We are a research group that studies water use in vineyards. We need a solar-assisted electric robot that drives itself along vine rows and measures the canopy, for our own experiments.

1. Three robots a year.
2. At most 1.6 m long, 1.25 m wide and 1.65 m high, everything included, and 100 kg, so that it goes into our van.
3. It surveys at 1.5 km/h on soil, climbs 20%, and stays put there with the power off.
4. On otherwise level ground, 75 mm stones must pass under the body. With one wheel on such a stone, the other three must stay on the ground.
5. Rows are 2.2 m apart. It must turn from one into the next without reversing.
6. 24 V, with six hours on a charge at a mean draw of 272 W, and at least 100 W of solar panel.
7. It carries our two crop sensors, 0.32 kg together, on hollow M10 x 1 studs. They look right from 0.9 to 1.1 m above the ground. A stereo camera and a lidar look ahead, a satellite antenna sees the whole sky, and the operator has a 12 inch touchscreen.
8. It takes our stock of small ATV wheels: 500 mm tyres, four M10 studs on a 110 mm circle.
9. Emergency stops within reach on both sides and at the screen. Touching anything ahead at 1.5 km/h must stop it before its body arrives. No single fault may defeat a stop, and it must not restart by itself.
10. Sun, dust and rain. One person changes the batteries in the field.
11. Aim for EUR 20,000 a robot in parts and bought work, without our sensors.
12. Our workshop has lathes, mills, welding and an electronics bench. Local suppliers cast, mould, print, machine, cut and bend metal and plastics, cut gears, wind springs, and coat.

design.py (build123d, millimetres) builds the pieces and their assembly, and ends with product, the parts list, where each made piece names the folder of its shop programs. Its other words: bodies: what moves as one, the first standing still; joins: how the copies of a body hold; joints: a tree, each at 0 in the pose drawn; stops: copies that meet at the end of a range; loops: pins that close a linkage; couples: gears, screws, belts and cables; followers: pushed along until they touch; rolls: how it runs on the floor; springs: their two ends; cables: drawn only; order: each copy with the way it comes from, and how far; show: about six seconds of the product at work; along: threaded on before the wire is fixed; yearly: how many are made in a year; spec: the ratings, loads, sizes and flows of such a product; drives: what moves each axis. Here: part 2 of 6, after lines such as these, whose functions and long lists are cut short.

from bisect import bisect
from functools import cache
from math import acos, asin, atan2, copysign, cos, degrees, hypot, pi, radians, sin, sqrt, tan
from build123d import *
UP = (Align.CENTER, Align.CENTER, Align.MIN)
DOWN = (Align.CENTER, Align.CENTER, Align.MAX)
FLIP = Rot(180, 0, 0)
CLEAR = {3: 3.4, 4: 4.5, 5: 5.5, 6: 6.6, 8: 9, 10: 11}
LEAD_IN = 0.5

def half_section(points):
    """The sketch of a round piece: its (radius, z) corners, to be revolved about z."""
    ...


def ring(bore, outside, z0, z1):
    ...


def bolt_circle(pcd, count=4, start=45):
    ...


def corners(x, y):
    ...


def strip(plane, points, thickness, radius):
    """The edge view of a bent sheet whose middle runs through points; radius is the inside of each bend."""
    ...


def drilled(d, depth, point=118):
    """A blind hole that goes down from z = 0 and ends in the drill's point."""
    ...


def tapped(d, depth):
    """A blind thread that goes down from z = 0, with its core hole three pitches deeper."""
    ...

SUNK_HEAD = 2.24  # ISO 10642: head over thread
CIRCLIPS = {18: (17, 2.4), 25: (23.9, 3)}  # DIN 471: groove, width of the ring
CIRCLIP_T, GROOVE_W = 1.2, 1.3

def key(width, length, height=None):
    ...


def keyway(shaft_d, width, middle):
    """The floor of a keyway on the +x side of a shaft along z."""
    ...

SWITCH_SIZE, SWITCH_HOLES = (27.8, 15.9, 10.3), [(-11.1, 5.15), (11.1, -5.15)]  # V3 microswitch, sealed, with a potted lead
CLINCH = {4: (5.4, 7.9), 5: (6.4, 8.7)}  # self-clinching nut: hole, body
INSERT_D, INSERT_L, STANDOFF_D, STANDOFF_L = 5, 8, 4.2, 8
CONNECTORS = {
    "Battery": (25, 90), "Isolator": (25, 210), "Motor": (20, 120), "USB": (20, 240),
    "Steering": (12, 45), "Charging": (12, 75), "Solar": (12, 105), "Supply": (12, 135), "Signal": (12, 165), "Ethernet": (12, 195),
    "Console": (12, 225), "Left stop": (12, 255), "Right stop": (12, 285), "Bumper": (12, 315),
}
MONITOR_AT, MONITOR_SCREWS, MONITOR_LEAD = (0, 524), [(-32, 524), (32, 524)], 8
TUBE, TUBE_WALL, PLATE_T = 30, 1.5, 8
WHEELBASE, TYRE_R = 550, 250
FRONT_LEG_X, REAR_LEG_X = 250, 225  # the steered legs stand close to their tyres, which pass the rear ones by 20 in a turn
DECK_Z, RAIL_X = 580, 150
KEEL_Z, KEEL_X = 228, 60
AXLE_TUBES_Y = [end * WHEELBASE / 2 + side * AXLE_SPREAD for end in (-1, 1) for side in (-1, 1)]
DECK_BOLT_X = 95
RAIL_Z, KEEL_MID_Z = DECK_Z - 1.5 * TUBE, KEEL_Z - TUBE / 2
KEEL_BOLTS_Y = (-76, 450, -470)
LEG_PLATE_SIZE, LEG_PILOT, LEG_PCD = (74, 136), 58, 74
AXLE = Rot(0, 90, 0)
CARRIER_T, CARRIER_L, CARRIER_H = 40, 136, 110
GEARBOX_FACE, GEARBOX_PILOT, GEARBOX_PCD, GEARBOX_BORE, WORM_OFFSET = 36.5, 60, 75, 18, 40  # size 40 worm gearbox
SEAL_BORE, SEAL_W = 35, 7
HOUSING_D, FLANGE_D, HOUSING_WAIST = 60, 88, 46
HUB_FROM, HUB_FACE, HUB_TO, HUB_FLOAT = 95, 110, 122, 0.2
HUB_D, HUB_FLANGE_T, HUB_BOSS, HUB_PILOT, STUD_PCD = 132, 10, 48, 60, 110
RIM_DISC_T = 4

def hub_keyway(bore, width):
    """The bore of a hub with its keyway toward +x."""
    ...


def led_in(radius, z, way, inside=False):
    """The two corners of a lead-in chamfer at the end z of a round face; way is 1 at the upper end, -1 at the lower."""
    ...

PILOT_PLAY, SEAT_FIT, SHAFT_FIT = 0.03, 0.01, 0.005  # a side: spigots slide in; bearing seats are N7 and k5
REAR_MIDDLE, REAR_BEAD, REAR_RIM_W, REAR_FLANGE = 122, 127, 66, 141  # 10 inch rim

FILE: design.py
FRONT_MIDDLE, FRONT_BEAD, FRONT_RIM_W, FRONT_FLANGE = 108, 152, 42, 164  # 12 inch rim
RIM_T = 3
KNOBS, LUGS, FRONT_HALF = 20, 15, 54


def rim(middle, bead, half, flange, well, disc):
    """A rolled rim about its middle, with the disc's corners from the well inward."""
    face = [(flange, half + 4), (flange - 2, half), (bead, half), (bead, half - 16), (well, half - 26)]
    back = [(flange - 1, half + 8), (flange - 6, half + 6), (bead - RIM_T + 1, half + RIM_T), (bead - RIM_T, half), (bead - RIM_T, half - 14), (well - RIM_T, half - 24)]
    whole = lambda side: [(r, middle + z) for r, z in side] + [(r, middle - z) for r, z in reversed(side)]
    with BuildPart() as wheel:
        revolve(half_section(whole(face) + whole(back)[::-1]), Axis.Z)
        inner = [*disc, (HUB_PILOT / 2, HUB_FACE)]
        revolve(half_section(inner + [(r, z + RIM_DISC_T) for r, z in reversed(inner)]), Axis.Z)
        with Locations(*bolt_circle(STUD_PCD)):
            Hole(CLEAR[10] / 2)
        with Locations(Location((bead - RIM_T - 6, 0, middle + half - 20), (0, -35, 0))):
            Cylinder(3.5, 26, align=UP)  # valve
    return wheel.part


def make_rear_rim():
    return rim(REAR_MIDDLE, REAR_BEAD, REAR_RIM_W, REAR_FLANGE, 112, [(111, HUB_FACE + 14), (98, HUB_FACE + 12), (84, HUB_FACE)])


def make_front_rim():
    return rim(FRONT_MIDDLE, FRONT_BEAD, FRONT_RIM_W, FRONT_FLANGE, 138, [(137, HUB_FACE + 8), (122, HUB_FACE + 8), (112, HUB_FACE - 2), (100, HUB_FACE - 3), (92, HUB_FACE + 8), (84, HUB_FACE + 8), (72, HUB_FACE)])


def carcass(bead, half, flange, widest, shoulder, crown, wall):
    """A tyre's section about z = 0, from bead to bead; widest and shoulder are (radius, z)."""
    with BuildSketch(Plane.XZ) as section:
        with BuildLine():
            for side in (1, -1):
                Polyline((flange, side * (half - wall)), (bead, side * (half - wall)), (bead, side * half), (flange, side * half))
            for inset in (0, wall):
                points = [(flange, half - inset), (widest[0], widest[1] - inset), (shoulder[0] - 0.7 * inset, shoulder[1] - 0.7 * inset)]
                ThreePointArc(*points)
                ThreePointArc(points[2], (crown - inset, 0), (points[2][0], -points[2][1]))
                ThreePointArc(*[(r, -z) for r, z in points])
        make_face()
    return section.sketch


def knob(corners_, start, arc):
    """One tread block: its (radius, z) section, turned through arc degrees."""
    with BuildPart() as block:
        revolve(half_section(corners_), Axis.Z, arc)
    return block.part.rotate(Axis.Z, start)


def make_rear_tyre():
    pitch, top = 360 / KNOBS, TYRE_R
    middle = [(top - 16, -13), (top, -11), (top, 11), (top - 16, 13)]
    side = [(top - 24, 24), (top - 2, 26), (top - 7, 50), (top - 28, 48)]
    shoulder = [(top - 32, 54), (top - 13, 60), (top - 23, 75), (top - 44, 77), (top - 46, 66)]
    blocks = [knob(middle, -pitch / 4, pitch / 2)]
    for way in (1, -1):
        for section, start in ((side, pitch / 4), (shoulder, -pitch / 4)):
            section = [(r, way * z) for r, z in section]
            blocks += [knob(section, start, 0.22 * pitch), knob(section, start + 0.3 * pitch, 0.22 * pitch)]
    with BuildPart() as tyre:
        revolve(carcass(REAR_BEAD, REAR_RIM_W, REAR_FLANGE, (186, 78), (226, 58), top - 10, 12), Axis.Z)
        with PolarLocations(0, KNOBS):
            add(blocks, clean=False)
    return tyre.part


def lug(side):
    """One bar of the chevron tread, on the side 1 or -1 of the tyre's middle."""
    top, half = TYRE_R, FRONT_HALF
    section = [(top - 22, -7), (top, -7), (top, 12), (top - 3, 35), (top - 10, half), (top - 46, half + 1), (top - 46, 45), (top - 26, 28)]
    plan = [(-16, -8), (2, -8), (36, 26), (52, half + 2), (34, half + 2), (20, 32)]
    with BuildPart() as bar:
        add(knob([(r, side * z) for r, z in section], -10, 30))
        with BuildSketch(Plane.YZ.offset(top - 70)):
            Polygon(*[(y, side * z) for y, z in plan], align=None)
        extrude(amount=80, dir=(1, 0, 0), mode=Mode.INTERSECT)
    return bar.part


def make_front_tyre():
    lugs = [lug((-1) ** k).rotate(Axis.Z, 180 * k / LUGS) for k in range(2 * LUGS)]
    with BuildPart() as tyre:
        revolve(carcass(FRONT_BEAD, FRONT_RIM_W, FRONT_FLANGE, (194, FRONT_HALF - 1), (222, 39), TYRE_R - 18, 10), Axis.Z)
        add(lugs)
    return tyre.part


# ---------------------------------------------------------------- Suspension leg, in the corner's frame
BUMP, DROOP = 25, 25
ROD_D, ROD_BORE, ROD_PLAY, ROD_Y, ROD_SOCKET, ROD_THREAD = 16, 6.8, 0.02, 50, 22, 20
BUSH_OD, BUSH_L, WIPER_T, WIPER_GRIP, BUSH_SPACER_BORE = 28, 37, 4, 0.6, 24  # LM16UU ball bushes, with a scraper before each and grease between them
BUSH_SPACER_D, BUSH_SPACER_L = BUSH_OD - 0.3, CARRIER_H - 2 * (WIPER_T + BUSH_L)
SPRING_SEAT, SPRING_NOTCH, LOWER_NOTCH = 45, 46, 19
STOP_T, BUMP_STOP_D, DROOP_STOP_D, STOP_GRIP = 10, 26, 36, 0.97
SPRING_WIRE, SPRING_OD, SPRING_COILS, SPRING_FITTED, SPRING_FREE = 4.5, 40, 15, 150, 178
SPRING_POCKET, SPRING_POCKET_D = 4, 41
SPRING_TOP = SPRING_SEAT + SPRING_FITTED
YOKE_Z, YOKE_T, YOKE_R, YOKE_END_R = SPRING_TOP - SPRING_POCKET, 30, 34, 14
YOKE_TOP, YOKE_PCD, YOKE_PILOT, YOKE_WELL = YOKE_Z + YOKE_T, 54, 26, 14
ROD_BOTTOM = -CARRIER_H / 2 - DROOP - STOP_T
ROD_LENGTH = YOKE_Z + ROD_SOCKET - ROD_BOTTOM
RODS = [(0, ROD_Y), (0, -ROD_Y)]
TIE_T, TIE_W = 4, 38
DAMPER_D, DAMPER_ROD, DAMPER_STUD = 28, 12, 12
DAMPER_TOP = SPRING_TOP - STOP_T - BUMP


def carrier_outline():
    with BuildSketch() as outline:
        RectangleRounded(CARRIER_T, CARRIER_L, 18)
    return outline.sketch


def make_carrier():
    with BuildPart() as carrier:
        extrude(carrier_outline(), amount=CARRIER_H / 2, both=True)
        with Locations(*RODS):
            Hole(BUSH_OD / 2 - SEAT_FIT)
        with Locations(AXLE):
            Hole(GEARBOX_PILOT / 2)
            with Locations(*bolt_circle(GEARBOX_PCD)):
                Hole(CLEAR[6] / 2)
        mouths = carrier.edges().filter_by(GeomType.CIRCLE).filter_by(lambda e: e.is_closed and e.radius > 10)
        chamfer(mouths, LEAD_IN)
        with Locations((0, 0, SPRING_SEAT)):
            Box(CARRIER_T, SPRING_NOTCH, CARRIER_H, align=UP, mode=Mode.SUBTRACT)
            Cylinder(5, SPRING_SEAT, align=DOWN, mode=Mode.SUBTRACT)
        with Locations((0, 0, -CARRIER_H / 2)):
            Box(CARRIER_T, SPRING_NOTCH, LOWER_NOTCH, align=UP, mode=Mode.SUBTRACT)
    return carrier.part


def make_bush():
    with BuildPart() as bush:
        add(ring(ROD_D + 0.02, BUSH_OD, 0, BUSH_L))
        chamfer(bush.edges().filter_by(GeomType.CIRCLE).filter_by(lambda e: e.radius > ROD_D / 2 + 1), LEAD_IN)
    return bush.part


def make_bush_spacer():
    return ring(BUSH_SPACER_BORE, BUSH_SPACER_D, 0, BUSH_SPACER_L)


def make_rod_wiper():
    """Its lip is at the top, and is stretched over the rod."""
    lip, outside = ROD_D / 2 - WIPER_GRIP, BUSH_OD / 2
    with BuildPart() as wiper:
        revolve(half_section([(ROD_D / 2 + 1.5, 0), (outside, 0), (outside, WIPER_T), (lip, WIPER_T), (lip, WIPER_T - 1)]), Axis.Z)
    return wiper.part


def make_guide_rod():
    """A hollow shaft, hardened, ground to h6 and chrome plated."""
    r = (ROD_D - ROD_PLAY) / 2
    inside = [(4, ROD_LENGTH), (4, ROD_LENGTH - ROD_THREAD), (ROD_BORE / 2, ROD_LENGTH - ROD_THREAD), (ROD_BORE / 2, ROD_THREAD), (4, ROD_THREAD), (4, 0)]
    with BuildPart() as rod:
        revolve(half_section([*led_in(r, 0, -1), *led_in(r, ROD_LENGTH, 1), *inside]), Axis.Z)
    return rod.part


def waisted(big, small, reach):
    """An outline round a circle at the origin and a smaller one at reach along +x, or two at either end if reach is a pair."""
    with BuildSketch() as outline:
        Circle(big)
        for x in reach:
            a = acos((big - small) / abs(x))
            way = copysign(1, x)
            flank = [(way * big * cos(a), big * sin(a)), (x + way * small * cos(a), small * sin(a))]
            Polygon(*(flank[::-1] + [(u, -v) for u, v in flank])[:: int(way)], align=None)
            with Locations((x, 0)):
                Circle(small)
    return outline.sketch


def yoke_outline():
    return waisted(YOKE_R, YOKE_END_R, (ROD_Y, -ROD_Y)).rotate(Axis.Z, 90)


def make_yoke():
    with BuildPart() as yoke:
        extrude(yoke_outline(), amount=YOKE_T, dir=(0, 0, 1))
        Cylinder(SPRING_POCKET_D / 2, SPRING_POCKET, align=UP, mode=Mode.SUBTRACT)
        with Locations(*RODS):
            Cylinder(ROD_D / 2, ROD_SOCKET, align=UP, mode=Mode.SUBTRACT)
            Cone(ROD_D / 2 + LEAD_IN, ROD_D / 2, LEAD_IN, align=UP, mode=Mode.SUBTRACT)
        with Locations((0, 0, YOKE_T)):
            Cylinder(YOKE_PILOT / 2, YOKE_WELL, align=DOWN, mode=Mode.SUBTRACT)
            Cone(YOKE_PILOT / 2, YOKE_PILOT / 2 + LEAD_IN, LEAD_IN, align=DOWN, mode=Mode.SUBTRACT)
        with Locations((0, 0), *RODS):
            Hole(CLEAR[8] / 2)
        with Locations(*bolt_circle(YOKE_PCD)):
            Hole(CLEAR[6] / 2)
    return yoke.part


def make_tie_plate():
    with BuildPart() as plate:
        with BuildSketch():
            SlotCenterToCenter(2 * ROD_Y, TIE_W, rotation=90)
            with Locations(*RODS):
                Circle(CLEAR[8] / 2, mode=Mode.SUBTRACT)
        extrude(amount=TIE_T)
    return plate.part


def make_bump_stop():
    return ring(STOP_GRIP * DAMPER_ROD, BUMP_STOP_D, 0, STOP_T)


def make_droop_stop():
    return ring(STOP_GRIP * ROD_D, DROOP_STOP_D, 0, STOP_T)


def make_leg_spring():
    return ring(SPRING_OD - 2 * SPRING_WIRE, SPRING_OD, 0, SPRING_FITTED)


def make_damper_body():
    seat = SPRING_SEAT
    with BuildPart() as body:
        revolve(half_section([(0, seat - DAMPER_STUD), (5, seat - DAMPER_STUD), (5, seat), (DAMPER_D / 2, seat), (DAMPER_D / 2, DAMPER_TOP), (DAMPER_ROD / 2 + 0.04, DAMPER_TOP), (DAMPER_ROD / 2 + 0.04, seat + 10), (0, seat + 10)]), Axis.Z)
    return body.part


def make_damper_rod():
    low, tip = DAMPER_TOP - 60, YOKE_TOP - 4
    with BuildPart() as rod:
        revolve(half_section([(0, low), (DAMPER_ROD / 2, low), (DAMPER_ROD / 2, SPRING_TOP), (4, SPRING_TOP), (4, tip), (0, tip)]), Axis.Z)
    return rod.part


# ---------------------------------------------------------------- Kingpins at the front, plain posts at the rear
PLATE_Z = DECK_Z - TYRE_R
PIVOT_BEARING, THRUST_BEARING = (25, 47, 12), (35, 52, 12)  # 6005 and 51107
PIVOT_SEAT, KINGPIN_SEAT = PIVOT_BEARING[1] / 2 - SEAT_FIT, PIVOT_BEARING[0] / 2 - SEAT_FIT  # the outer rings are pressed in; the kingpin, which only swings, is g6 and slides through the inner ones by hand
THRUST_SEAT, THRUST_NECK = THRUST_BEARING[1] / 2 - SEAT_FIT, THRUST_BEARING[0] / 2 + SEAT_FIT
SPIGOT_H, KINGPIN_FLANGE_T, KINGPIN_COLLAR, PIVOT_FLANGE_T = 3, 10, 42, 12
PIVOT_FROM, PIVOT_SEAL_D, THRUST_RELIEF = YOKE_TOP + KINGPIN_FLANGE_T + 2, 55, 53  # a lip seal on the kingpin's collar shuts the bearings in
THRUST_Z = PIVOT_FROM + SEAL_W + 2
KINGPIN_BORE, KINGPIN_BORE_DEEP, BEARING_FLOAT = 14, 84, 0.6  # the lower ball bearing stands clear of its shoulder, and leaves the weight to the thrust bearing
LOWER_BEARING_Z, UPPER_BEARING_Z = THRUST_Z + 16, PLATE_Z - 6
BEARING_SPACER_BORE, BEARING_SPACER_D, BEARING_SPACER_L = 25.5, 30, UPPER_BEARING_Z - LOWER_BEARING_Z - PIVOT_BEARING[2] - 0.1  # between the inner rings
PIVOT_TO, PIVOT_D, PIVOT_WAIST = PLATE_Z + PLATE_T - 1, 62, 42
ARM_Z, ARM_T, ARM_BOSS, ARM_EYE = PLATE_Z + 16, 14, 21, (130, 30)  # the arm is faced to its thickness, between the shoulder and the circlip
ARM_SQUARE, ARM_SQUARE_R, ARM_PLAY, KINGPIN_END = 19, 2, 0.1, 18
KINGPIN_TOP, POT_SHAFT, POT_DEPTH, POT_SCREW_Z = ARM_Z + 25, 6, 12, ARM_Z + 20.5
POST_BORE, POST_FLOOR, POST_WAIST, POST_WAIST_ENDS = 50, 24, 56, (YOKE_TOP + 20, PLATE_Z - PIVOT_FLANGE_T - 6)
POST_WELL, POST_WELL_FLOOR, PIVOT_NECK, PIVOT_NECK_ENDS = 36, 5, 52, (LOWER_BEARING_Z + PIVOT_BEARING[2] + 2, POST_WAIST_ENDS[1])
YOKE_SPIGOT = [*led_in(YOKE_PILOT / 2 - PILOT_PLAY, YOKE_TOP - SPIGOT_H, -1), (YOKE_PILOT / 2 - PILOT_PLAY, YOKE_TOP), (YOKE_R, YOKE_TOP)]
PLATE_FLANGE = [(FLANGE_D / 2, PLATE_Z - PIVOT_FLANGE_T), (FLANGE_D / 2, PLATE_Z), (LEG_PILOT / 2, PLATE_Z), *led_in(LEG_PILOT / 2, PIVOT_TO, 1)]
KINGPIN_OUTSIDE = [
    *YOKE_SPIGOT, (YOKE_R, YOKE_TOP + KINGPIN_FLANGE_T), (KINGPIN_COLLAR / 2, YOKE_TOP + KINGPIN_FLANGE_T), *led_in(KINGPIN_COLLAR / 2, THRUST_Z, 1), (THRUST_NECK, THRUST_Z),
    *led_in(THRUST_NECK, THRUST_Z + 6, 1), (15, THRUST_Z + 6), (15, LOWER_BEARING_Z - BEARING_FLOAT), (KINGPIN_SEAT, LOWER_BEARING_Z - BEARING_FLOAT),
    *led_in(KINGPIN_SEAT, ARM_Z, 1), (KINGPIN_SEAT - LEAD_IN, ARM_Z + ARM_T), (KINGPIN_END / 2, ARM_Z + ARM_T), *led_in(KINGPIN_END / 2, KINGPIN_TOP, 1),
]
KINGPIN_GROOVES = [(25, UPPER_BEARING_Z + PIVOT_BEARING[2]), (KINGPIN_END, ARM_Z + ARM_T)]
PIVOT_OUTSIDE = [*led_in(PIVOT_D / 2, PIVOT_FROM, -1), (PIVOT_D / 2, PLATE_Z - PIVOT_FLANGE_T), *PLATE_FLANGE]
PIVOT_INSIDE = [
    *led_in(PIVOT_SEAL_D / 2, PIVOT_FROM, -1, True), (PIVOT_SEAL_D / 2, PIVOT_FROM + SEAL_W), (THRUST_RELIEF / 2, PIVOT_FROM + SEAL_W), *led_in(THRUST_SEAT, THRUST_Z + 7, -1, True),
    (THRUST_SEAT, THRUST_Z + THRUST_BEARING[2]), *led_in(PIVOT_SEAT, THRUST_Z + THRUST_BEARING[2], -1, True),
    (PIVOT_SEAT, LOWER_BEARING_Z + PIVOT_BEARING[2]), (PIVOT_WAIST / 2, LOWER_BEARING_Z + PIVOT_BEARING[2]), (PIVOT_WAIST / 2, UPPER_BEARING_Z),
    (PIVOT_SEAT, UPPER_BEARING_Z), *led_in(PIVOT_SEAT, PIVOT_TO, 1, True),
]
POST_OUTSIDE = [*YOKE_SPIGOT, (YOKE_R, PLATE_Z - PIVOT_FLANGE_T), *PLATE_FLANGE]
POST_INSIDE = [(POST_BORE / 2, YOKE_TOP + POST_FLOOR), *led_in(POST_BORE / 2, PIVOT_TO, 1, True)]
POST_THREAD, POST_DRAIN_D, POST_CAP_GRIP = 13, 5, 0.1
POST_DRAIN = Location((-YOKE_R, 0, YOKE_TOP + POST_WELL_FLOOR + POST_DRAIN_D / 2 - 0.5), (0, -90, 0))  # from the floor of the well, away from the wheel


def arm_square(play=0):
    """The square by which the steering arm turns its kingpin."""
    with BuildSketch() as square:
        RectangleRounded(ARM_SQUARE - play, ARM_SQUARE - play, ARM_SQUARE_R)
    return square.sketch


def make_kingpin():
    with BuildPart() as pin:
        revolve(half_section([(0, YOKE_TOP - SPIGOT_H), *KINGPIN_OUTSIDE, (0, KINGPIN_TOP)]), Axis.Z)
        for d, z in KINGPIN_GROOVES:
            add(ring(CIRCLIPS[d][0], d + 2, z, z + GROOVE_W), mode=Mode.SUBTRACT)
        with BuildSketch(Plane.XY.offset(ARM_Z)):
            Circle(YOKE_R)
            add(arm_square(ARM_PLAY), mode=Mode.SUBTRACT)
        extrude(amount=ARM_T, mode=Mode.SUBTRACT)
        with Locations(*[(x, y, YOKE_TOP) for x, y in bolt_circle(YOKE_PCD)]):
            Hole(3)
        with Locations((0, 0, KINGPIN_TOP)):
            add(drilled(POT_SHAFT + 0.1, POT_DEPTH), mode=Mode.SUBTRACT)
        with Locations(Pos(0, 0, YOKE_TOP - SPIGOT_H) * FLIP):
            add(drilled(KINGPIN_BORE, KINGPIN_BORE_DEEP), mode=Mode.SUBTRACT)
        with Locations(Location((0, 0, POT_SCREW_Z), (0, 90, 0))):
            Cylinder(2, KINGPIN_END, align=UP, mode=Mode.SUBTRACT)
    return pin.part


def make_pivot_housing():
    with BuildPart() as housing:
        revolve(half_section(PIVOT_OUTSIDE + PIVOT_INSIDE[::-1]), Axis.Z)
        add(ring(PIVOT_NECK, FLANGE_D, *PIVOT_NECK_ENDS), mode=Mode.SUBTRACT)
        with Locations(*[(x, y, PLATE_Z) for x, y in bolt_circle(LEG_PCD)]):
            Hole(3)
    return housing.part


def make_bearing_spacer():
    return ring(BEARING_SPACER_BORE, BEARING_SPACER_D, 0, BEARING_SPACER_L)


def make_rear_post():
    with BuildPart() as post:
        revolve(half_section([(0, YOKE_TOP - SPIGOT_H), *POST_OUTSIDE, *POST_INSIDE[::-1], (0, YOKE_TOP + POST_FLOOR)]), Axis.Z)
        add(ring(POST_WAIST, FLANGE_D, *POST_WAIST_ENDS), mode=Mode.SUBTRACT)
        with Locations((0, 0, YOKE_TOP + POST_WELL_FLOOR)):
            Cylinder(POST_WELL / 2, POST_FLOOR, align=UP, mode=Mode.SUBTRACT)
        with Locations(*[(x, y, PLATE_Z) for x, y in bolt_circle(LEG_PCD)]):
            Hole(3)
        with Locations(*[Pos(x, y, YOKE_TOP) * FLIP for x, y in bolt_circle(YOKE_PCD)]):
            add(tapped(6, POST_THREAD), mode=Mode.SUBTRACT)
        with Locations(POST_DRAIN):
            add(drilled(POST_DRAIN_D, YOKE_R - POST_WELL / 2 + 1), mode=Mode.SUBTRACT)
    return post.part


def make_post_cap():
    """The post's end lies on z = 0. Its ribs are drawn as one band"""
    r, rib = POST_BORE / 2, POST_BORE / 2 + POST_CAP_GRIP
    with BuildPart() as cap:
        revolve(half_section([(0, 1), (r - 2, 1), (r - 2, -12), (r - 1, -12), (rib, -10), (rib, 0), (r + 3, 0), (r + 3, 2), (r + 2, 3), (0, 3)]), Axis.Z)
    return cap.part


def thrust_rings():
    """Shaft washer, and housing washer with the balls in their cage."""
    bore, outside, height = THRUST_BEARING
    with BuildPart() as upper:
        add(ring(bore + 2, outside, height - 3.5, height))
        add(ring(bore + 3, outside - 2, height / 2 - 0.6, height / 2 + 0.6))
        with Locations((0, 0, height / 2 + 0.22)):
            with PolarLocations((bore + outside) / 4 + 0.25, 19):
                Sphere(2.7)
    return ring(bore, outside - 0.4, 0, 3.5), upper.part


# ---------------------------------------------------------------- Steering
ROD_CENTRES, RACK_HOLES, RACK_TRAVEL = 190, 233, 80
RACK_Y = -WHEELBASE / 2 + ARM_EYE[0] + sqrt(ROD_CENTRES**2 - (FRONT_LEG_X + ARM_EYE[1] - RACK_HOLES / 2) ** 2)
STEERING = Pos(0, RACK_Y, DECK_Z + PLATE_T)  # the rack's middle, on top of the steering plate
SLIDE_SIZE, SLIDE_Z, SLIDE_END_R, GROOVE_PLAY = (264, 30, 10), 3, 1, 0.15  # the slide is milled to its section
MODULE, PINION_TEETH, RACK_GAPS, RACK_SECTION, BACKLASH = 1.5, 24, 41, 15, 0.1
PINION_R, TOOTH_PITCH = MODULE * PINION_TEETH / 2, pi * MODULE
PITCH_Y = -9
PINION_Y, RACK_Z, RACK_LENGTH = PITCH_Y - PINION_R, SLIDE_Z + SLIDE_SIZE[2], 198
RACK_SCREWS = [(x, -1.5) for x in (-75, -25, 25, 75)]
PINION_HUB, PINION_FROM, PINION_SCREW_Z = 22, 1, 7
STEER_SHAFT, STEER_BOSS, STEER_PCD, PINION_KEY = 12, 32, 44, (4, 20, 20)
STOP_PIN_D, STOP_PIN_L, STOP_PIN_Y = 8, 32, 7
GUIDE_SIZE, GUIDE_GRIP, GUIDE_X, GUIDE_PLAY = (36, 20, 18), 4, 42, 0.08
GUIDE_HOLES = [(-10, 8), (10, 8)]
GUIDES = [Rot(0, 0, turn) * Pos(x, SLIDE_SIZE[1] / 2 + GUIDE_PLAY) for turn in (0, 180) for x in (GUIDE_X, -GUIDE_X)]
BALL_W, EYE_SHANK, EYE_THREAD, BALL_WASHER = 14, 43, 20, (10.5, 20, 0, 2)  # M10 rod end
BALL_Z = TYRE_R + ARM_Z + ARM_T + BALL_WASHER[3] + BALL_W / 2
SPACER_BORE, SPACER_D, SPACER_H = 10.2, 16, BALL_Z - BALL_W / 2 - STEERING.position.Z - RACK_Z
TRACK_ROD_L, TRACK_ROD_THREAD = ROD_CENTRES - 2 * EYE_SHANK + 32, 30
STEERING_BOLTS = [(side * DECK_BOLT_X, y - RACK_Y) for y in (AXLE_TUBES_Y[1], 0) for side in (1, -1)]
LIMIT_REACH = 9.5  # from the switch's middle to the stop pin at the end of the rack's travel
LIMITS = [Pos(side * (RACK_TRAVEL + STOP_PIN_D / 2 + LIMIT_REACH), STOP_PIN_Y - 10, -PLATE_T - SWITCH_SIZE[2] / 2) * Rot(0, 90 - 90 * side, 0) * Rot(0, 0, 90) for side in (1, -1)]
GUIDE_SCREWS = [tuple((guide * Pos(at)).position)[:2] for guide in GUIDES for at in GUIDE_HOLES]
LIMIT_SCREWS = [tuple((switch * Pos(at)).position)[:2] for switch in LIMITS for at in SWITCH_HOLES]
MOTOR_SCREWS = [(x, y + PINION_Y) for x, y in bolt_circle(STEER_PCD)]


def arm_outline():
    return waisted(ARM_BOSS, 13, (hypot(*ARM_EYE),)).rotate(Axis.Z, -degrees(atan2(ARM_EYE[1], ARM_EYE[0])))


def make_steering_arm():
    with BuildPart() as arm:
        extrude(arm_outline(), amount=ARM_T / 2, both=True)
        extrude(arm_square(), amount=ARM_T, both=True, mode=Mode.SUBTRACT)
        with Locations((ARM_EYE[0], -ARM_EYE[1])):
            Hole(5)
    return arm.part


def steering_plate_blank():
    front, back = STEERING_BOLTS[0][1] - 12, STEERING_BOLTS[2][1] + 12
    with BuildSketch() as blank:
        with Locations((0, (front + back) / 2)):
            RectangleRounded(2 * DECK_BOLT_X + 34, back - front, 8)
        with Locations((0, front + 68)):
            RectangleRounded(166, 96, 12, mode=Mode.SUBTRACT)
        with Locations((0, STOP_PIN_Y)):
            RectangleRounded(2 * RACK_TRAVEL + STOP_PIN_D, STOP_PIN_D + 2, 2, mode=Mode.SUBTRACT)
        with Locations((0, PINION_Y)):
            Circle(STEER_BOSS / 2 + 0.1, mode=Mode.SUBTRACT)
        with Locations(*STEERING_BOLTS):
            Circle(CLEAR[6] / 2, mode=Mode.SUBTRACT)
    return blank.sketch


def make_steering_plate():
    with BuildPart() as plate:
        extrude(steering_plate_blank(), amount=-PLATE_T)
        with Locations(*MOTOR_SCREWS):
            CounterSinkHole(CLEAR[5] / 2, 2.5 * SUNK_HEAD, counter_sink_angle=90)
        for places, d in ((GUIDE_SCREWS, 5), (LIMIT_SCREWS, 3)):
            with Locations(*places):
                Hole(d / 2)
    return plate.part


def make_rack_guide():
    """The groove's floor lies at y = 0."""
    with BuildPart() as guide:
        with Locations((0, GUIDE_SIZE[1] / 2 - GUIDE_GRIP)):
            Box(*GUIDE_SIZE, align=UP)
        with Locations((0, -GUIDE_GRIP, SLIDE_Z - GROOVE_PLAY / 2)):
            Box(GUIDE_SIZE[0], 2 * GUIDE_GRIP, SLIDE_SIZE[2] + GROOVE_PLAY, align=UP, mode=Mode.SUBTRACT)
        with Locations(*GUIDE_HOLES):
            Hole(CLEAR[5] / 2)
    return guide.part


def slide_side():
    with BuildSketch(Plane.XZ) as side:
        RectangleRounded(SLIDE_SIZE[0], SLIDE_SIZE[2], SLIDE_END_R, align=(Align.CENTER, Align.MIN))
    return side.sketch


def make_rack_slide():
    with BuildPart() as slide:
        extrude(slide_side(), amount=SLIDE_SIZE[1] / 2, both=True)
        for places, d in (([(RACK_HOLES / 2, 0), (-RACK_HOLES / 2, 0)], 10), (RACK_SCREWS, 5), ([(0, STOP_PIN_Y)], STOP_PIN_D)):
            with Locations(*places):
                Hole(d / 2)
    return slide.part


def make_rack():
    """The pitch line runs along x, with a gap at the origin; the teeth point to -y."""
    half, flank = TOOTH_PITCH / 4 + BACKLASH / 2, MODULE * tan(radians(20))
    with BuildPart() as rack:
        with BuildSketch():
            with Locations((0, RACK_SECTION / 2 - MODULE)):
                Rectangle(RACK_LENGTH, RACK_SECTION)
            with GridLocations(TOOTH_PITCH, 0, RACK_GAPS, 1):
                Polygon((-half - flank, -MODULE), (half + flank, -MODULE), (half - 1.25 * flank, 1.25 * MODULE), (1.25 * flank - half, 1.25 * MODULE), align=None, mode=Mode.SUBTRACT)
            with Locations(*[(x, y - PITCH_Y) for x, y in RACK_SCREWS]):
                Circle(CLEAR[5] / 2, mode=Mode.SUBTRACT)
        extrude(amount=RACK_SECTION)
    return rack.part


def gear_outline(module, teeth, backlash):
    """Involute teeth of 20 degrees, with a tooth on +x."""
    pitch, pressure = module * teeth / 2, radians(20)
    base, root, tip = pitch * cos(pressure), pitch - 1.25 * module, pitch + module
    involute = lambda r: tan(acos(base / r)) - acos(base / r)
    half = lambda r: pi / 2 / teeth - backlash / 2 / pitch + involute(pitch) - involute(r)
    polar = lambda r, a: (r * cos(a), r * sin(a))
    radii = [base + (tip - base) * k / 4 for k in range(5)]
    with BuildSketch() as outline:
        with BuildLine():
            for k in range(teeth):
                middle, following = 2 * pi * k / teeth, 2 * pi * (k + 1) / teeth
                for side in (-1, 1):
                    Line(polar(root, middle + side * half(base)), polar(base, middle + side * half(base)))
                    Spline(*[polar(r, middle + side * half(r)) for r in radii])
                RadiusArc(polar(tip, middle - half(tip)), polar(tip, middle + half(tip)), -tip)
                RadiusArc(polar(root, middle + half(base)), polar(root, following - half(base)), -root)
        make_face()
    return outline.sketch


def make_pinion():
    with BuildPart() as pinion:
        extrude(Plane.XY.offset(RACK_Z) * gear_outline(MODULE, PINION_TEETH, BACKLASH), amount=RACK_SECTION, dir=(0, 0, 1))
        with Locations((0, 0, PINION_FROM)):
            Cylinder(PINION_HUB / 2, RACK_Z - PINION_FROM, align=UP)
        extrude(hub_keyway(STEER_SHAFT, PINION_KEY[0]), amount=RACK_Z + RACK_SECTION, mode=Mode.SUBTRACT)
        with Locations(Location((0, 0, PINION_SCREW_Z), (0, -90, 0))):
            Cylinder(2.5, PINION_HUB, align=UP, mode=Mode.SUBTRACT)
    return pinion.part


def make_steering_gearbox():
    with BuildPart() as case:
        Cylinder(28, 61.5, align=DOWN)
        Cylinder(STEER_BOSS / 2, 4, align=UP)
        with Locations(*bolt_circle(STEER_PCD)):
            Cylinder(2.5, 20, mode=Mode.SUBTRACT)
        Cylinder(STEER_SHAFT / 2 + 0.05, 20, mode=Mode.SUBTRACT)
    return case.part


def make_steering_motor():
    with BuildPart() as motor:
        with Locations((0, 0, -61.5)):
            Cylinder(26, 92, align=DOWN)
        fillet(motor.edges().sort_by(Axis.Z)[0], 1.5)
        with Locations((17, 0, -156), (-17, 0, -156)):
            Box(0.5, 4.7, 7)
    return motor.part


def make_steering_shaft():
    with BuildPart() as shaft:
        with Locations((0, 0, -10)):
            Cylinder(STEER_SHAFT / 2 - 0.01, 42, align=UP)
        with Locations(keyway(STEER_SHAFT, PINION_KEY[0], PINION_KEY[2])):
            add(key(*PINION_KEY[:2]), mode=Mode.SUBTRACT)
    return shaft.part


def make_rod_spacer():
    return ring(SPACER_BORE, SPACER_D, 0, SPACER_H)


def make_rod_end():
    """The ball's bore stands along z, the shank points to +x."""
    with BuildPart() as body:
        Cylinder(13, 10.5)
        with Locations(Location((11, 0, 0), (0, 90, 0))):
            Cylinder(7.5, EYE_SHANK - 11, align=UP)
        with BuildSketch(Plane.YZ.offset(EYE_SHANK)):
            RegularPolygon(8.5, 6, major_radius=False)
        extrude(amount=-6.5)
        with Locations(Location((EYE_SHANK, 0, 0), (0, 90, 0))):
            Cylinder(5, EYE_THREAD, align=DOWN, mode=Mode.SUBTRACT)
        Sphere(9.55, mode=Mode.SUBTRACT)
    return body.part


def make_rod_ball():
    with BuildPart() as ball:
        Sphere(9.52)
        Box(20, 20, BALL_W, mode=Mode.INTERSECT)
        Hole(5)
    return ball.part


def make_track_rod():
    with BuildPart() as rod:
        Cylinder(5, TRACK_ROD_L, rotation=(0, 90, 0))
        chamfer(rod.edges().filter_by(GeomType.CIRCLE), 1)
    return rod.part


# The potentiometer is of the contactless kind: a potted sensor reads a magnet in the kingpin across an air gap.
POT_Z, POT_BRACKET_T, POT_RISER, POT_NOSE, POT_FLAT = KINGPIN_TOP + 9 - PLATE_Z - PLATE_T, 2, -48, 18, 1.5
POT_EARS, POT_EAR_T, POT_H, MAGNET_D, MAGNET_H = [(0, 17), (0, -17)], 3, 12, 16, 7
POT_FEET = bolt_circle(LEG_PCD)[2:]


def make_pot_bracket():
    """Stands on the leg plate, under the two front screws of the left pivot."""
    t = POT_BRACKET_T
    with BuildPart() as bracket:
        extrude(strip(Plane.YZ, [(-18, t / 2), (POT_RISER, t / 2), (POT_RISER, POT_Z + t / 2), (24, POT_Z + t / 2)], t, t), amount=36, both=True)
        with BuildSketch(Plane.XY.offset(POT_Z - 1)):
            for side in (1, -1):
                Polygon(*[(side * x, y) for x, y in ((37, POT_RISER + 6), (37, 25), (14, 25), (14, POT_RISER + 14))][::side], align=None)
            Circle(POT_NOSE / 2 + 0.1)
            with Locations(*POT_EARS):
                Circle(CLEAR[4] / 2)
        extrude(amount=2 * t, mode=Mode.SUBTRACT)
        with Locations(*POT_FEET):
            Cylinder(CLEAR[6] / 2, 4 * t, mode=Mode.SUBTRACT)
        Cylinder(ARM_BOSS + 2, 4 * t, mode=Mode.SUBTRACT)
    return bracket.part


def make_pot_body():
    with BuildPart() as body:
        with BuildSketch():
            SlotCenterToCenter(2 * POT_EARS[0][1], 12, rotation=90)
            with Locations(*POT_EARS):
                Circle(CLEAR[4] / 2, mode=Mode.SUBTRACT)
        extrude(amount=POT_EAR_T)
        Cylinder(12, POT_H, align=UP)
        Cylinder(POT_NOSE / 2, POT_BRACKET_T, align=DOWN)
    return body.part


def make_pot_magnet():
    with BuildPart() as magnet:
        Cylinder(POT_SHAFT / 2, POT_DEPTH - 1, align=DOWN)
        with Locations((POT_FLAT + 5, 0, -2)):
            Box(10, 10, POT_DEPTH, align=DOWN, mode=Mode.SUBTRACT)
        Cylinder(MAGNET_D / 2, MAGNET_H, align=UP)
    return magnet.part


# ---------------------------------------------------------------- Batteries
SHEET_T = 1.5
BATTERY_SIZE, BATTERIES_Y, TERMINAL_H = (138, 229, 208), (72, 302), 6
TERMINALS = [(40, 85), (40, -85)]  # plus, minus
STRAP_W, STRAP_T, STRAP_TAIL, STRAP_NOTCH_X, BUCKLE_SIZE = 25, 1.2, 45, 36, (40, 32, 12)
TRAY_PLAY = 2  # a side: the tray takes cases up to 140 wide
TRAY_HALF, TRAY_WALL, TRAY_ENDS = BATTERY_SIZE[0] / 2 + TRAY_PLAY, 50, (KEEL_BOLTS_Y[0] - 14, KEEL_BOLTS_Y[1] + 14)
BATTERY_Z = KEEL_Z + SHEET_T
TRAY_BOLTS = [(side * KEEL_X, y) for y in KEEL_BOLTS_Y[:2] for side in (1, -1)]
BELLY_BOLTS = [(side * KEEL_X, y) for y in KEEL_BOLTS_Y for side in (1, -1)]
STOP_REACH = BATTERIES_Y[0] - BATTERY_SIZE[1] / 2 - KEEL_BOLTS_Y[0]
STOP_SLOT = (-4, 12)  # how far each stop can be set in and out: for two cases of 225 to 241
TRAY_WINDOW, STOP_H, BELLY_W, BELLY_ENDS = (86, 180), 20, 150, (-490, 470)
LUG_T, FUSE_H, HOLDER_T, HOLDER_REACH, HOLDER_STUD = 2, 23, 3, 36, 40
POLE_D, HOLDER_W, HOLDER_L, LUG_W, LUG_REACH = 20, 22, HOLDER_REACH + 24, 16, 30
BOOT_WALL, BOOT_GRIP, BOOT_ROOM = 1.5, 0.5, 12  # the rubber is stretched over what it covers


def make_battery_tray():
    side = TRAY_HALF + SHEET_T / 2
    with BuildPart() as tray:
        extrude(strip(Plane.XZ.offset(-TRAY_ENDS[0]), [(-side, TRAY_WALL), (-side, SHEET_T / 2), (side, SHEET_T / 2), (side, TRAY_WALL)], SHEET_T, SHEET_T), amount=TRAY_ENDS[1] - TRAY_ENDS[0], dir=(0, 1, 0))
        with Locations(*TRAY_BOLTS):
            Hole(CLEAR[6] / 2)
        with BuildSketch():
            with Locations(*[(0, y) for y in BATTERIES_Y]):
                RectangleRounded(*TRAY_WINDOW, 12)
        extrude(amount=SHEET_T, mode=Mode.SUBTRACT)
    return tray.part


def make_battery_stop():
    """Under two of the tray's bolts; its upright leg faces +y."""
    leg = STOP_REACH - SHEET_T / 2
    with BuildPart() as stop:
        extrude(strip(Plane.YZ, [(STOP_SLOT[0] - 10, SHEET_T / 2), (leg, SHEET_T / 2), (leg, STOP_H)], SHEET_T, SHEET_T), amount=KEEL_X + 8, both=True)
        with BuildSketch():
            with Locations(*[(x, sum(STOP_SLOT) / 2) for x in (KEEL_X, -KEEL_X)]):
                SlotCenterToCenter(STOP_SLOT[1] - STOP_SLOT[0], CLEAR[6], rotation=90)
        extrude(amount=SHEET_T, mode=Mode.SUBTRACT)
    return stop.part


def make_belly_plate():
    """The straps pass under the keel rails in its notches, sunk clear of stones."""
    with BuildPart() as plate:
        with BuildSketch():
            with Locations((0, sum(BELLY_ENDS) / 2)):
                RectangleRounded(BELLY_W, BELLY_ENDS[1] - BELLY_ENDS[0], 20)
            with Locations(*BELLY_BOLTS):
                Circle(CLEAR[6] / 2, mode=Mode.SUBTRACT)
            with Locations(*[(side * BELLY_W / 2, y) for y in BATTERIES_Y for side in (1, -1)]):
                RectangleRounded(BELLY_W - 2 * STRAP_NOTCH_X, STRAP_W + 7, 3, mode=Mode.SUBTRACT)
        extrude(amount=SHEET_T)
    return plate.part

def make_battery():
    """Group 22NF case."""
    with BuildPart() as battery:
        Box(*BATTERY_SIZE, align=UP)
        fillet(battery.edges().filter_by(Axis.Z), 8)
        with Locations(*[(x, y, BATTERY_SIZE[2] + TERMINAL_H) for x, y in TERMINALS]):
            Cylinder(POLE_D / 2, TERMINAL_H, align=DOWN)
            Cylinder(4, 14, align=DOWN, mode=Mode.SUBTRACT)
    return battery.part


def make_battery_strap():
    """One closed loop round the battery, the tray and both keel rails. It is pulled tight through the cam buckle on top, which is drawn as a block"""
    t, x, top = STRAP_T, BATTERY_SIZE[0] / 2, BATTERY_SIZE[2]
    rail, keel, under = KEEL_X + TUBE / 2, -SHEET_T, -SHEET_T - TUBE
    inside = [(x, top), (rail, keel), (rail, under), (rail - TUBE, under), (STRAP_NOTCH_X, under + t)]
    outside = [(x + t, top + t), (rail + t, keel), (rail + t, under - t), (rail - TUBE, under - t), (STRAP_NOTCH_X, under)]
    with BuildPart() as strap:
        with BuildSketch(Plane.XZ):
            for side, mode in ((outside, Mode.ADD), (inside, Mode.SUBTRACT)):
                Polygon(*reversed(side), *[(-u, v) for u, v in side], align=None, mode=mode)
            with Locations((0, top + t)):
                Rectangle(BUCKLE_SIZE[0] / 2 + STRAP_TAIL, t, align=(Align.MAX, Align.MIN))
        extrude(amount=STRAP_W / 2, both=True)
        with Locations((0, 0, top)):
            Box(*BUCKLE_SIZE, align=UP)
        chamfer(strap.edges().group_by(Axis.Z)[-1], 3)
    return strap.part


def make_cable_lug():
    with BuildPart() as lug:
        with BuildSketch():
            with Locations((-7, 0)):
                SlotCenterToCenter(14, LUG_W)
            Circle(4.2, mode=Mode.SUBTRACT)
        extrude(amount=LUG_T)
        with Locations(Location((-14, 0, 4), (0, -90, 0))):
            Cylinder(4, LUG_REACH - 14, align=UP)
    return lug.part


def make_pole_boot():
    """Over a pole, its bolt and its lug, which lies on z = 0."""
    with BuildPart() as boot:
        for wall, mode in ((BOOT_WALL, Mode.ADD), (0, Mode.SUBTRACT)):
            with BuildSketch(Plane.XY.offset(-TERMINAL_H)):
                Circle((POLE_D - BOOT_GRIP) / 2 + wall)
                Rectangle(LUG_REACH + BOOT_WALL, LUG_W + 1 + 2 * wall, align=(Align.MAX, Align.CENTER))
            extrude(amount=TERMINAL_H + BOOT_ROOM + wall, mode=mode)
    return boot.part


def make_fuse_holder():
    """A copper bar from the battery's pole to the fuse. Its stud is insulated, so that the current has no way but through the fuse."""
    with BuildPart() as holder:
        with BuildSketch():
            with Locations((0, -HOLDER_REACH / 2)):
                RectangleRounded(HOLDER_W, HOLDER_L, 4)
            Circle(4.25, mode=Mode.SUBTRACT)
        extrude(amount=HOLDER_T)
        with Locations((0, -HOLDER_REACH)):
            Cylinder(4, HOLDER_STUD, align=UP)
    return holder.part


def make_fuse_boot():
    """Over the holder, the fuse and its lug."""
    with BuildPart() as boot:
        for wall, mode in ((BOOT_WALL, Mode.ADD), (0, Mode.SUBTRACT)):
            with Locations((0, -HOLDER_REACH / 2, -TERMINAL_H)):
                Box(HOLDER_W - BOOT_GRIP + 2 * wall, HOLDER_L - BOOT_GRIP + 2 * wall, TERMINAL_H + BOOT_ROOM + wall, align=UP, mode=mode)
            with Locations((0, -HOLDER_REACH, BOOT_ROOM - 2 - wall)):
                Box(HOLDER_W + 1 + 2 * wall, HOLDER_W + 3 + 2 * wall, HOLDER_STUD - BOOT_ROOM + 3 + 2 * wall, align=UP, mode=mode)
            with Locations((0, -HOLDER_REACH, -TERMINAL_H)):
                Box(LUG_REACH + BOOT_WALL, LUG_W + 1 + 2 * wall, TERMINAL_H + HOLDER_STUD - 4 + wall, align=(Align.MIN, Align.CENTER, Align.MIN), mode=mode)
    return boot.part


def make_main_fuse():
    with BuildPart() as fuse:
        Box(22, 22, FUSE_H, align=UP)
        Hole(4.25)
    return fuse.part


# ---------------------------------------------------------------- Electronics chamber
CHAMBER_SIZE, CHAMBER_Y = (350, 340, 100), 190
CHAMBER = Pos(0, CHAMBER_Y, DECK_Z)
CHAMBER_BOLTS = [(side * DECK_BOLT_X, y - CHAMBER_Y) for y in AXLE_TUBES_Y[2:] for side in (1, -1)]
CORNER_RELIEF, CORNER_GAP = 2 * SHEET_T + 0.5, 0.2
CHAMBER_RIM, CHAMBER_RIM_T, LID_OVER, LID_SKIRT, LID_SEAL = (-4, 18), 2, 23, 10, (-3.5, 4.5)  # from the walls' outside
LID_GAP, LID_SEAL_T, LID_SPACER = 2, 3, (4.3, 8)
LID_SCREWS = [(x * (CHAMBER_SIZE[0] / 2 + 10), y * (CHAMBER_SIZE[1] / 2 + 10)) for x in (-1, 0, 1) for y in (-1, 0, 1) if x or y]
FAN_SIZE, FAN_PITCH, FAN_BORE, FANS_X, FILTER_SIZE = (80, 80, 25), 71.5, 76, (44, -44), (83, 83, 8)
BOARD_SIZE, BOARD_T, BOARD_AT, BOARD_HOLES = (100, 70), 1.6, (55, -120), corners(45, 30)
PLUGS = {
    "supply": (-35, 28), "contactors": (-17, 28), "bumper": (19, 28),
    "console": (-32.5, -14), "right flank": (-10.5, -14), "left flank": (7, -14), "precharge": (35, -28),
    "status": (-29, -30), "amber": (-6, -30), "forward": (17, -30),  # behind the optocouplers' barrier
}
UNIT_THREAD = 8
# Each bought unit: the middle of each copy, size, and the M4 threads in its base
UNITS = {
    "Computer": ([(0, 68)], (170, 130, 50), corners(70, 25)),
    "Converter": ([(-85, -112)], (159, 98, 38), corners(65, 35)),
    "Solar controller": ([(-95, -30)], (140, 60, 31), [(60, 0), (-60, 0)]),
    "Wheel driver": ([(133, 56), (-133, 56)], (74, 52, 17), [(30, 15), (-30, -15)]),
    "Steering driver": ([(-132, 115)], (75, 59, 17), [(30, 15), (-30, -15)]),
    "Fuse block": ([(22, -34)], (85, 50, 32), [(34, 0), (-34, 0)]),
    "Motor fuse block": ([(145, -45)], (45, 70, 25), [(0, 28), (0, -28)]),
    "Branch fuse block": ([(133, 114)], (70, 56, 32), [(28, 0), (-28, 0)]),
    "Contactor": ([(140, -120), (93, -45)], (45, 70, 42), [(0, 28), (0, -28)]),
}
UNIT_SCREWS = [(x + u, y + v) for middles, size, holes in UNITS.values() for x, y in middles for u, v in holes]
STANDOFFS = [(BOARD_AT[0] + x, BOARD_AT[1] + y) for x, y in BOARD_HOLES]
# Every lead from outside plugs into a wall: kind, the wall's turn, and the place along it
LEFT_WALL, RIGHT_WALL, FRONT_WALL, SIDE_INLET_Z, FRONT_INLET_Z = 90, 270, 0, 68, 80
INLETS = {
    "battery": ("Battery", LEFT_WALL, -132), "front left motor": ("Motor", LEFT_WALL, -92), "rear left motor": ("Motor", LEFT_WALL, -52), "main switch": ("Isolator", LEFT_WALL, 16),
    "potentiometer": ("Signal", LEFT_WALL, -18), "left flank": ("Left stop", LEFT_WALL, 50), "charging": ("Charging", LEFT_WALL, 74),
    "Ethernet": ("Ethernet", LEFT_WALL, 98), "CAN": ("Signal", LEFT_WALL, 122), "USB": ("USB", LEFT_WALL, 149),
    "front right motor": ("Motor", RIGHT_WALL, 136), "rear right motor": ("Motor", RIGHT_WALL, 98), "steering motor": ("Steering", RIGHT_WALL, 66), "limits": ("Signal", RIGHT_WALL, 42),
    "bumper": ("Bumper", RIGHT_WALL, 18), "right flank": ("Right stop", RIGHT_WALL, -52), "toggles": ("Signal", RIGHT_WALL, -80), "monitor": ("Supply", RIGHT_WALL, -108),
    "head data": ("USB", FRONT_WALL, 101), "screen data": ("USB", FRONT_WALL, 132), "front panel": ("Solar", FRONT_WALL, 158),
    "head supply": ("Supply", FRONT_WALL, -97), "console": ("Console", FRONT_WALL, -118), "screen supply": ("Supply", FRONT_WALL, -139), "rear panel": ("Solar", FRONT_WALL, -160),
}


def on_wall(size, turn, along, up):
    """A place outside a box's wall, with z pointing out and y up; turn 0 is the -y wall, 90 the +x wall."""
    return Rot(0, 0, turn) * Location((along, -size[0 if turn % 180 else 1] / 2, up), (90, 0, 0))


INLET_AT = {name: on_wall(CHAMBER_SIZE, turn, along, FRONT_INLET_Z if turn == FRONT_WALL else SIDE_INLET_Z) for name, (kind, turn, along) in INLETS.items()}
FANS, OUTLETS = ([on_wall(CHAMBER_SIZE, turn, x, CHAMBER_SIZE[2] / 2) for x in FANS_X] for turn in (180, FRONT_WALL))  # the fans blow filtered air in
FAN_SCREWS = corners(FAN_PITCH / 2, FAN_PITCH / 2)


def fan_grille():
    with BuildSketch() as grille:
        for x in range(-30, 31, 10):
            with Locations((x, 0)):
                SlotOverall(2 * round(sqrt((FAN_BORE / 2) ** 2 - x**2)), 7, rotation=90)
        with Locations(*FAN_SCREWS):
            Circle(CLEAR[4] / 2)
    return grille.sketch


def folded_pan(width, length, height):
    """Four walls folded up from a floor; they meet edge to edge at the corners."""
    with BuildPart() as pan:
        for plane, span, across in ((Plane.XZ, width, length), (Plane.YZ, length, width)):
            wall = (span - SHEET_T) / 2
            extrude(strip(plane, [(-wall, height), (-wall, SHEET_T / 2), (wall, SHEET_T / 2), (wall, height)], SHEET_T, SHEET_T), amount=across / 2 - CORNER_RELIEF, both=True)
            with BuildSketch(plane):
                with Locations((wall, height), (-wall, height)):
                    Rectangle(SHEET_T, height - CORNER_RELIEF - 1, align=(Align.CENTER, Align.MAX))
            extrude(amount=across / 2 - SHEET_T - CORNER_GAP, both=True)
    return pan.part


def make_chamber():
    """Its corners are welded shut; the beads are not drawn"""
    with BuildPart() as pan:
        add(folded_pan(*CHAMBER_SIZE))
        for places, d in ((CHAMBER_BOLTS, CLEAR[6]), (UNIT_SCREWS, CLEAR[4]), (STANDOFFS, STANDOFF_D)):
            with Locations(*places):
                Hole(d / 2)
        for name, place in INLET_AT.items():
            with Locations(place):
                Cylinder(CONNECTORS[INLETS[name][0]][0] / 2 + 0.15, SHEET_T, align=DOWN, mode=Mode.SUBTRACT)
        for vent in FANS + OUTLETS:
            extrude(vent * fan_grille(), amount=SHEET_T, both=True, mode=Mode.SUBTRACT)
    return pan.part


def chamber_band(inner, outer):
    """A frame round the chamber, between two distances from its walls' outside."""
    with BuildSketch() as frame:
        RectangleRounded(CHAMBER_SIZE[0] + 2 * outer, CHAMBER_SIZE[1] + 2 * outer, 6)
        RectangleRounded(CHAMBER_SIZE[0] + 2 * inner, CHAMBER_SIZE[1] + 2 * inner, 3, mode=Mode.SUBTRACT)
    return frame.sketch


def make_chamber_rim():
    with BuildPart() as frame:
        extrude(chamber_band(*CHAMBER_RIM), amount=CHAMBER_RIM_T)
        with Locations(*LID_SCREWS):
            Hole(CLINCH[4][0] / 2)
    return frame.part


def make_chamber_gasket():
    with BuildPart() as gasket:
        extrude(chamber_band(*LID_SEAL), amount=LID_SEAL_T)
    return gasket.part


def make_chamber_lid():
    """Drawn upside down. Its skirts stiffen it, and shed water clear of the gasket; thumb screws hold it, so that the fuses are reached without a tool under the crown."""
    with BuildPart() as lid:
        add(folded_pan(CHAMBER_SIZE[0] + 2 * LID_OVER, CHAMBER_SIZE[1] + 2 * LID_OVER, LID_SKIRT + SHEET_T))
        with Locations(*LID_SCREWS):
            Hole(CLEAR[5] / 2)
    return lid.part


def make_fan_filter():
    """A louvred guard over a mat; the mat is not drawn"""
    with BuildPart() as guard:
        Box(*FILTER_SIZE, align=UP)
        fillet(guard.edges().filter_by(Axis.Z), 4)
        Cylinder(FAN_BORE / 2, FILTER_SIZE[2] - 2, align=UP, mode=Mode.SUBTRACT)
        with GridLocations(0, 7, 1, 8):
            Box(54, 4, 3 * FILTER_SIZE[2], mode=Mode.SUBTRACT)
        with Locations(*FAN_SCREWS):
            Hole(CLEAR[4] / 2)
    return guard.part


def unit(name, fins=0):
    """A bought unit on its base, with a row of terminals on top at -y."""
    middles, (width, length, height), holes = UNITS[name]
    with BuildPart() as case:
        Box(width, length, height, align=UP)
        fillet(case.edges().filter_by(Axis.Z), 3)
        if fins:
            with Locations((0, 10, height)):
                with GridLocations(width / (fins + 1), 0, fins, 1):
                    Box(0.6 * width / (fins + 1), length - 20, height / 4, align=DOWN, mode=Mode.SUBTRACT)
        with Locations((0, 10 - length / 2, height)):
            Box(width - 12, 12, 4, align=UP)
        with Locations(*holes):
            Cylinder(2, UNIT_THREAD, align=UP, mode=Mode.SUBTRACT)
    return case.part


def make_fan():
    with BuildPart() as fan:
        with BuildSketch():
            RectangleRounded(*FAN_SIZE[:2], 4)
            with Locations(*FAN_SCREWS):
                Circle(2.15, mode=Mode.SUBTRACT)
            Circle(FAN_BORE / 2, mode=Mode.SUBTRACT)
        extrude(amount=FAN_SIZE[2])
        Cylinder(17.5, FAN_SIZE[2] - 2, align=UP)
        with PolarLocations(FAN_BORE / 4 + 0.5, 4, 45):
            Box(FAN_BORE / 2, 4, 3, align=UP)
        with Locations((0, 0, 14)):
            with PolarLocations(25, 7):
                Box(21, 20, 1.2, rotation=(45, 0, 0))
    return fan.part


def make_stop_board():
    with BuildPart() as board:
        with BuildSketch():
            Rectangle(*BOARD_SIZE)
            with Locations(*BOARD_HOLES):
                Circle(1.6, mode=Mode.SUBTRACT)
        extrude(amount=BOARD_T)
    return board.part


LANE_Z, SHELF_W, SHELF_HALF, SHELF_HANGER = 492, 58, 106, 30
EDGE_WALL, EDGE_DEEP, SHELF_R = 1.5, 4, 8  # a rubber strip covers each cut edge that the cables cross, and they rest on it
SHELF_Y, SHELF_FLOOR = 10, LANE_Z - 4 - EDGE_WALL - SHEET_T


def shelf_outline(grow=0):
    width = SHELF_W - 3 * SHEET_T
    with BuildSketch() as outline:
        with Locations((width / 2 - SHELF_W, 0)):
            RectangleRounded(width + 2 * grow, 2 * (SHELF_HALF + grow), SHELF_R + grow)
    return outline.sketch


def make_cable_shelf():
    """Welded to the inside of a deck rail, which lies beyond x = 0; the cables are tied to its slots."""
    t, rise = SHEET_T, RAIL_Z - SHELF_FLOOR
    with BuildPart() as shelf:
        extrude(strip(Plane.XZ, [(-SHELF_W, t / 2), (-t / 2, t / 2), (-t / 2, rise)], t, t), amount=SHELF_HANGER, both=True)
        extrude(shelf_outline(), amount=t)
        with Locations((-SHELF_W / 2 - t, 0)):
            with GridLocations(40, 60, 2, 4):
                Box(3, 8, 4 * t, mode=Mode.SUBTRACT)
    return shelf.part


def make_edge_strip():
    """As it lies round the +y end of a shelf, whose sheet is about z = 0."""
    with BuildPart() as edging:
        extrude(shelf_outline(EDGE_WALL), amount=SHEET_T / 2 + EDGE_WALL, both=True)
        extrude(shelf_outline(), amount=SHEET_T / 2, both=True, mode=Mode.SUBTRACT)
        extrude(shelf_outline(-EDGE_DEEP), amount=SHEET_T + EDGE_WALL, both=True, mode=Mode.SUBTRACT)
        split(bisect_by=Plane.XZ.offset(-SHELF_HANGER - 3), keep=Keep.BOTTOM)
    return edging.part


MONITOR_SIZE = (90, 75, 40)


def make_battery_monitor():
    with BuildPart() as monitor:
        Box(*MONITOR_SIZE, align=UP)
        fillet(monitor.edges().filter_by(Axis.Z), 6)
        with Locations((0, 6, MONITOR_SIZE[2])):
            Box(60, 32, 2, mode=Mode.SUBTRACT)  # display
        with Locations(*[(y, 0) for y, z in MONITOR_SCREWS]):
            Cylinder(2, UNIT_THREAD, align=UP, mode=Mode.SUBTRACT)
    return monitor.part


# ---------------------------------------------------------------- Bumper
# The post swings on a pin in a block under the skirt; its frame stands on that pin, with z up the post.
BUMPER_PIN, BUMPER_LEAN, PIN_D, PIN_FIT, PIN_PLAY = (0, -681, 150), 4, 10, 0.04, 0.1
BUMPER = Location(BUMPER_PIN, (BUMPER_LEAN, 0, 0))
NOSE_Z, NOSE_ENDS = KEEL_Z - TUBE - PLATE_T, (78, 156)
BLOCK_W, BLOCK_FRONT, BLOCK_BACK, BLOCK_LOW, BLOCK_TOP = 86, -12, 30, -32, NOSE_Z - BUMPER_PIN[2]
BLOCK_STEP, BLOCK_BROW, BLOCK_HEEL = 10, -6, 12  # above the step the front is set back for the post's swing; below it the block ends at the heel
BLOCK_TAIL, BLOCK_TAIL_T, BLOCK_SCREWS = 150, 12, [(x, y) for x in (30, -30) for y in (92, 138)]
WEB_AT = -BLOCK_FRONT * cos(radians(BUMPER_LEAN)) - BLOCK_LOW * sin(radians(BUMPER_LEAN))
BUMPER_SWING = BUMPER_LEAN + degrees(asin(WEB_AT / hypot(BLOCK_BROW, BLOCK_TOP)) - atan2(-BLOCK_BROW, BLOCK_TOP))  # 100 at the bar
POST_W, POST_DEEP, POST_T, POST_ENDS, NOTCH_TO, NOTCH_R = 100, 30, 3, (-36, 389), 58, 8
POST_Y = POST_DEEP / 2 - POST_T - WEB_AT
BAR_T, BAR_H, BAR_Z, BAR_FLAT, BAR_TIP, BAR_BEND, BAR_TIP_R = 10, 45, 368, 200, (548, 183), 50, 15
BAR_BOLTS = [(36, BAR_Z), (-36, BAR_Z)]
RETURN_WIRE, RETURN_OD, RETURN_COILS, RETURN_FREE, RETURN_POCKET = 2.8, 20, 7, 50, 36
RETURN_SPRINGS = [(18, 25), (-18, 25)]
RETURN_FITTED = RETURN_POCKET + BLOCK_FRONT + (WEB_AT + (RETURN_SPRINGS[0][1] - RETURN_OD / 2) * sin(radians(BUMPER_LEAN))) / cos(radians(BUMPER_LEAN))
# At rest the post's tail holds two sealed plunger switches shut. Each is set by its thread to open in the first 8 of the bar's travel
TRIP_D, TRIP_PITCH, TRIP_L, TRIP_X, TRIP_Z = 12, 1, 40, 22, -22
PLUNGER_D, PLUNGER_PRESSED, PLUNGER_OUT = 5, 1, 3
TRIP_TIP = (-WEB_AT - (TRIP_Z - PLUNGER_D / 2) * sin(radians(BUMPER_LEAN))) / cos(radians(BUMPER_LEAN))
TRIPS = [Location((side * TRIP_X, TRIP_TIP + PLUNGER_OUT, TRIP_Z), (90, 0, 0)) for side in (1, -1)]


def make_nose_plate():
    """Welded under the keel rails."""
    with BuildPart() as plate:
        with BuildSketch():
            with Locations((0, sum(NOSE_ENDS) / 2)):
                RectangleRounded(2 * KEEL_X + 20, NOSE_ENDS[1] - NOSE_ENDS[0], 5)
        extrude(amount=PLATE_T)
        with Locations(*BLOCK_SCREWS):
            Hole(3)
    return plate.part
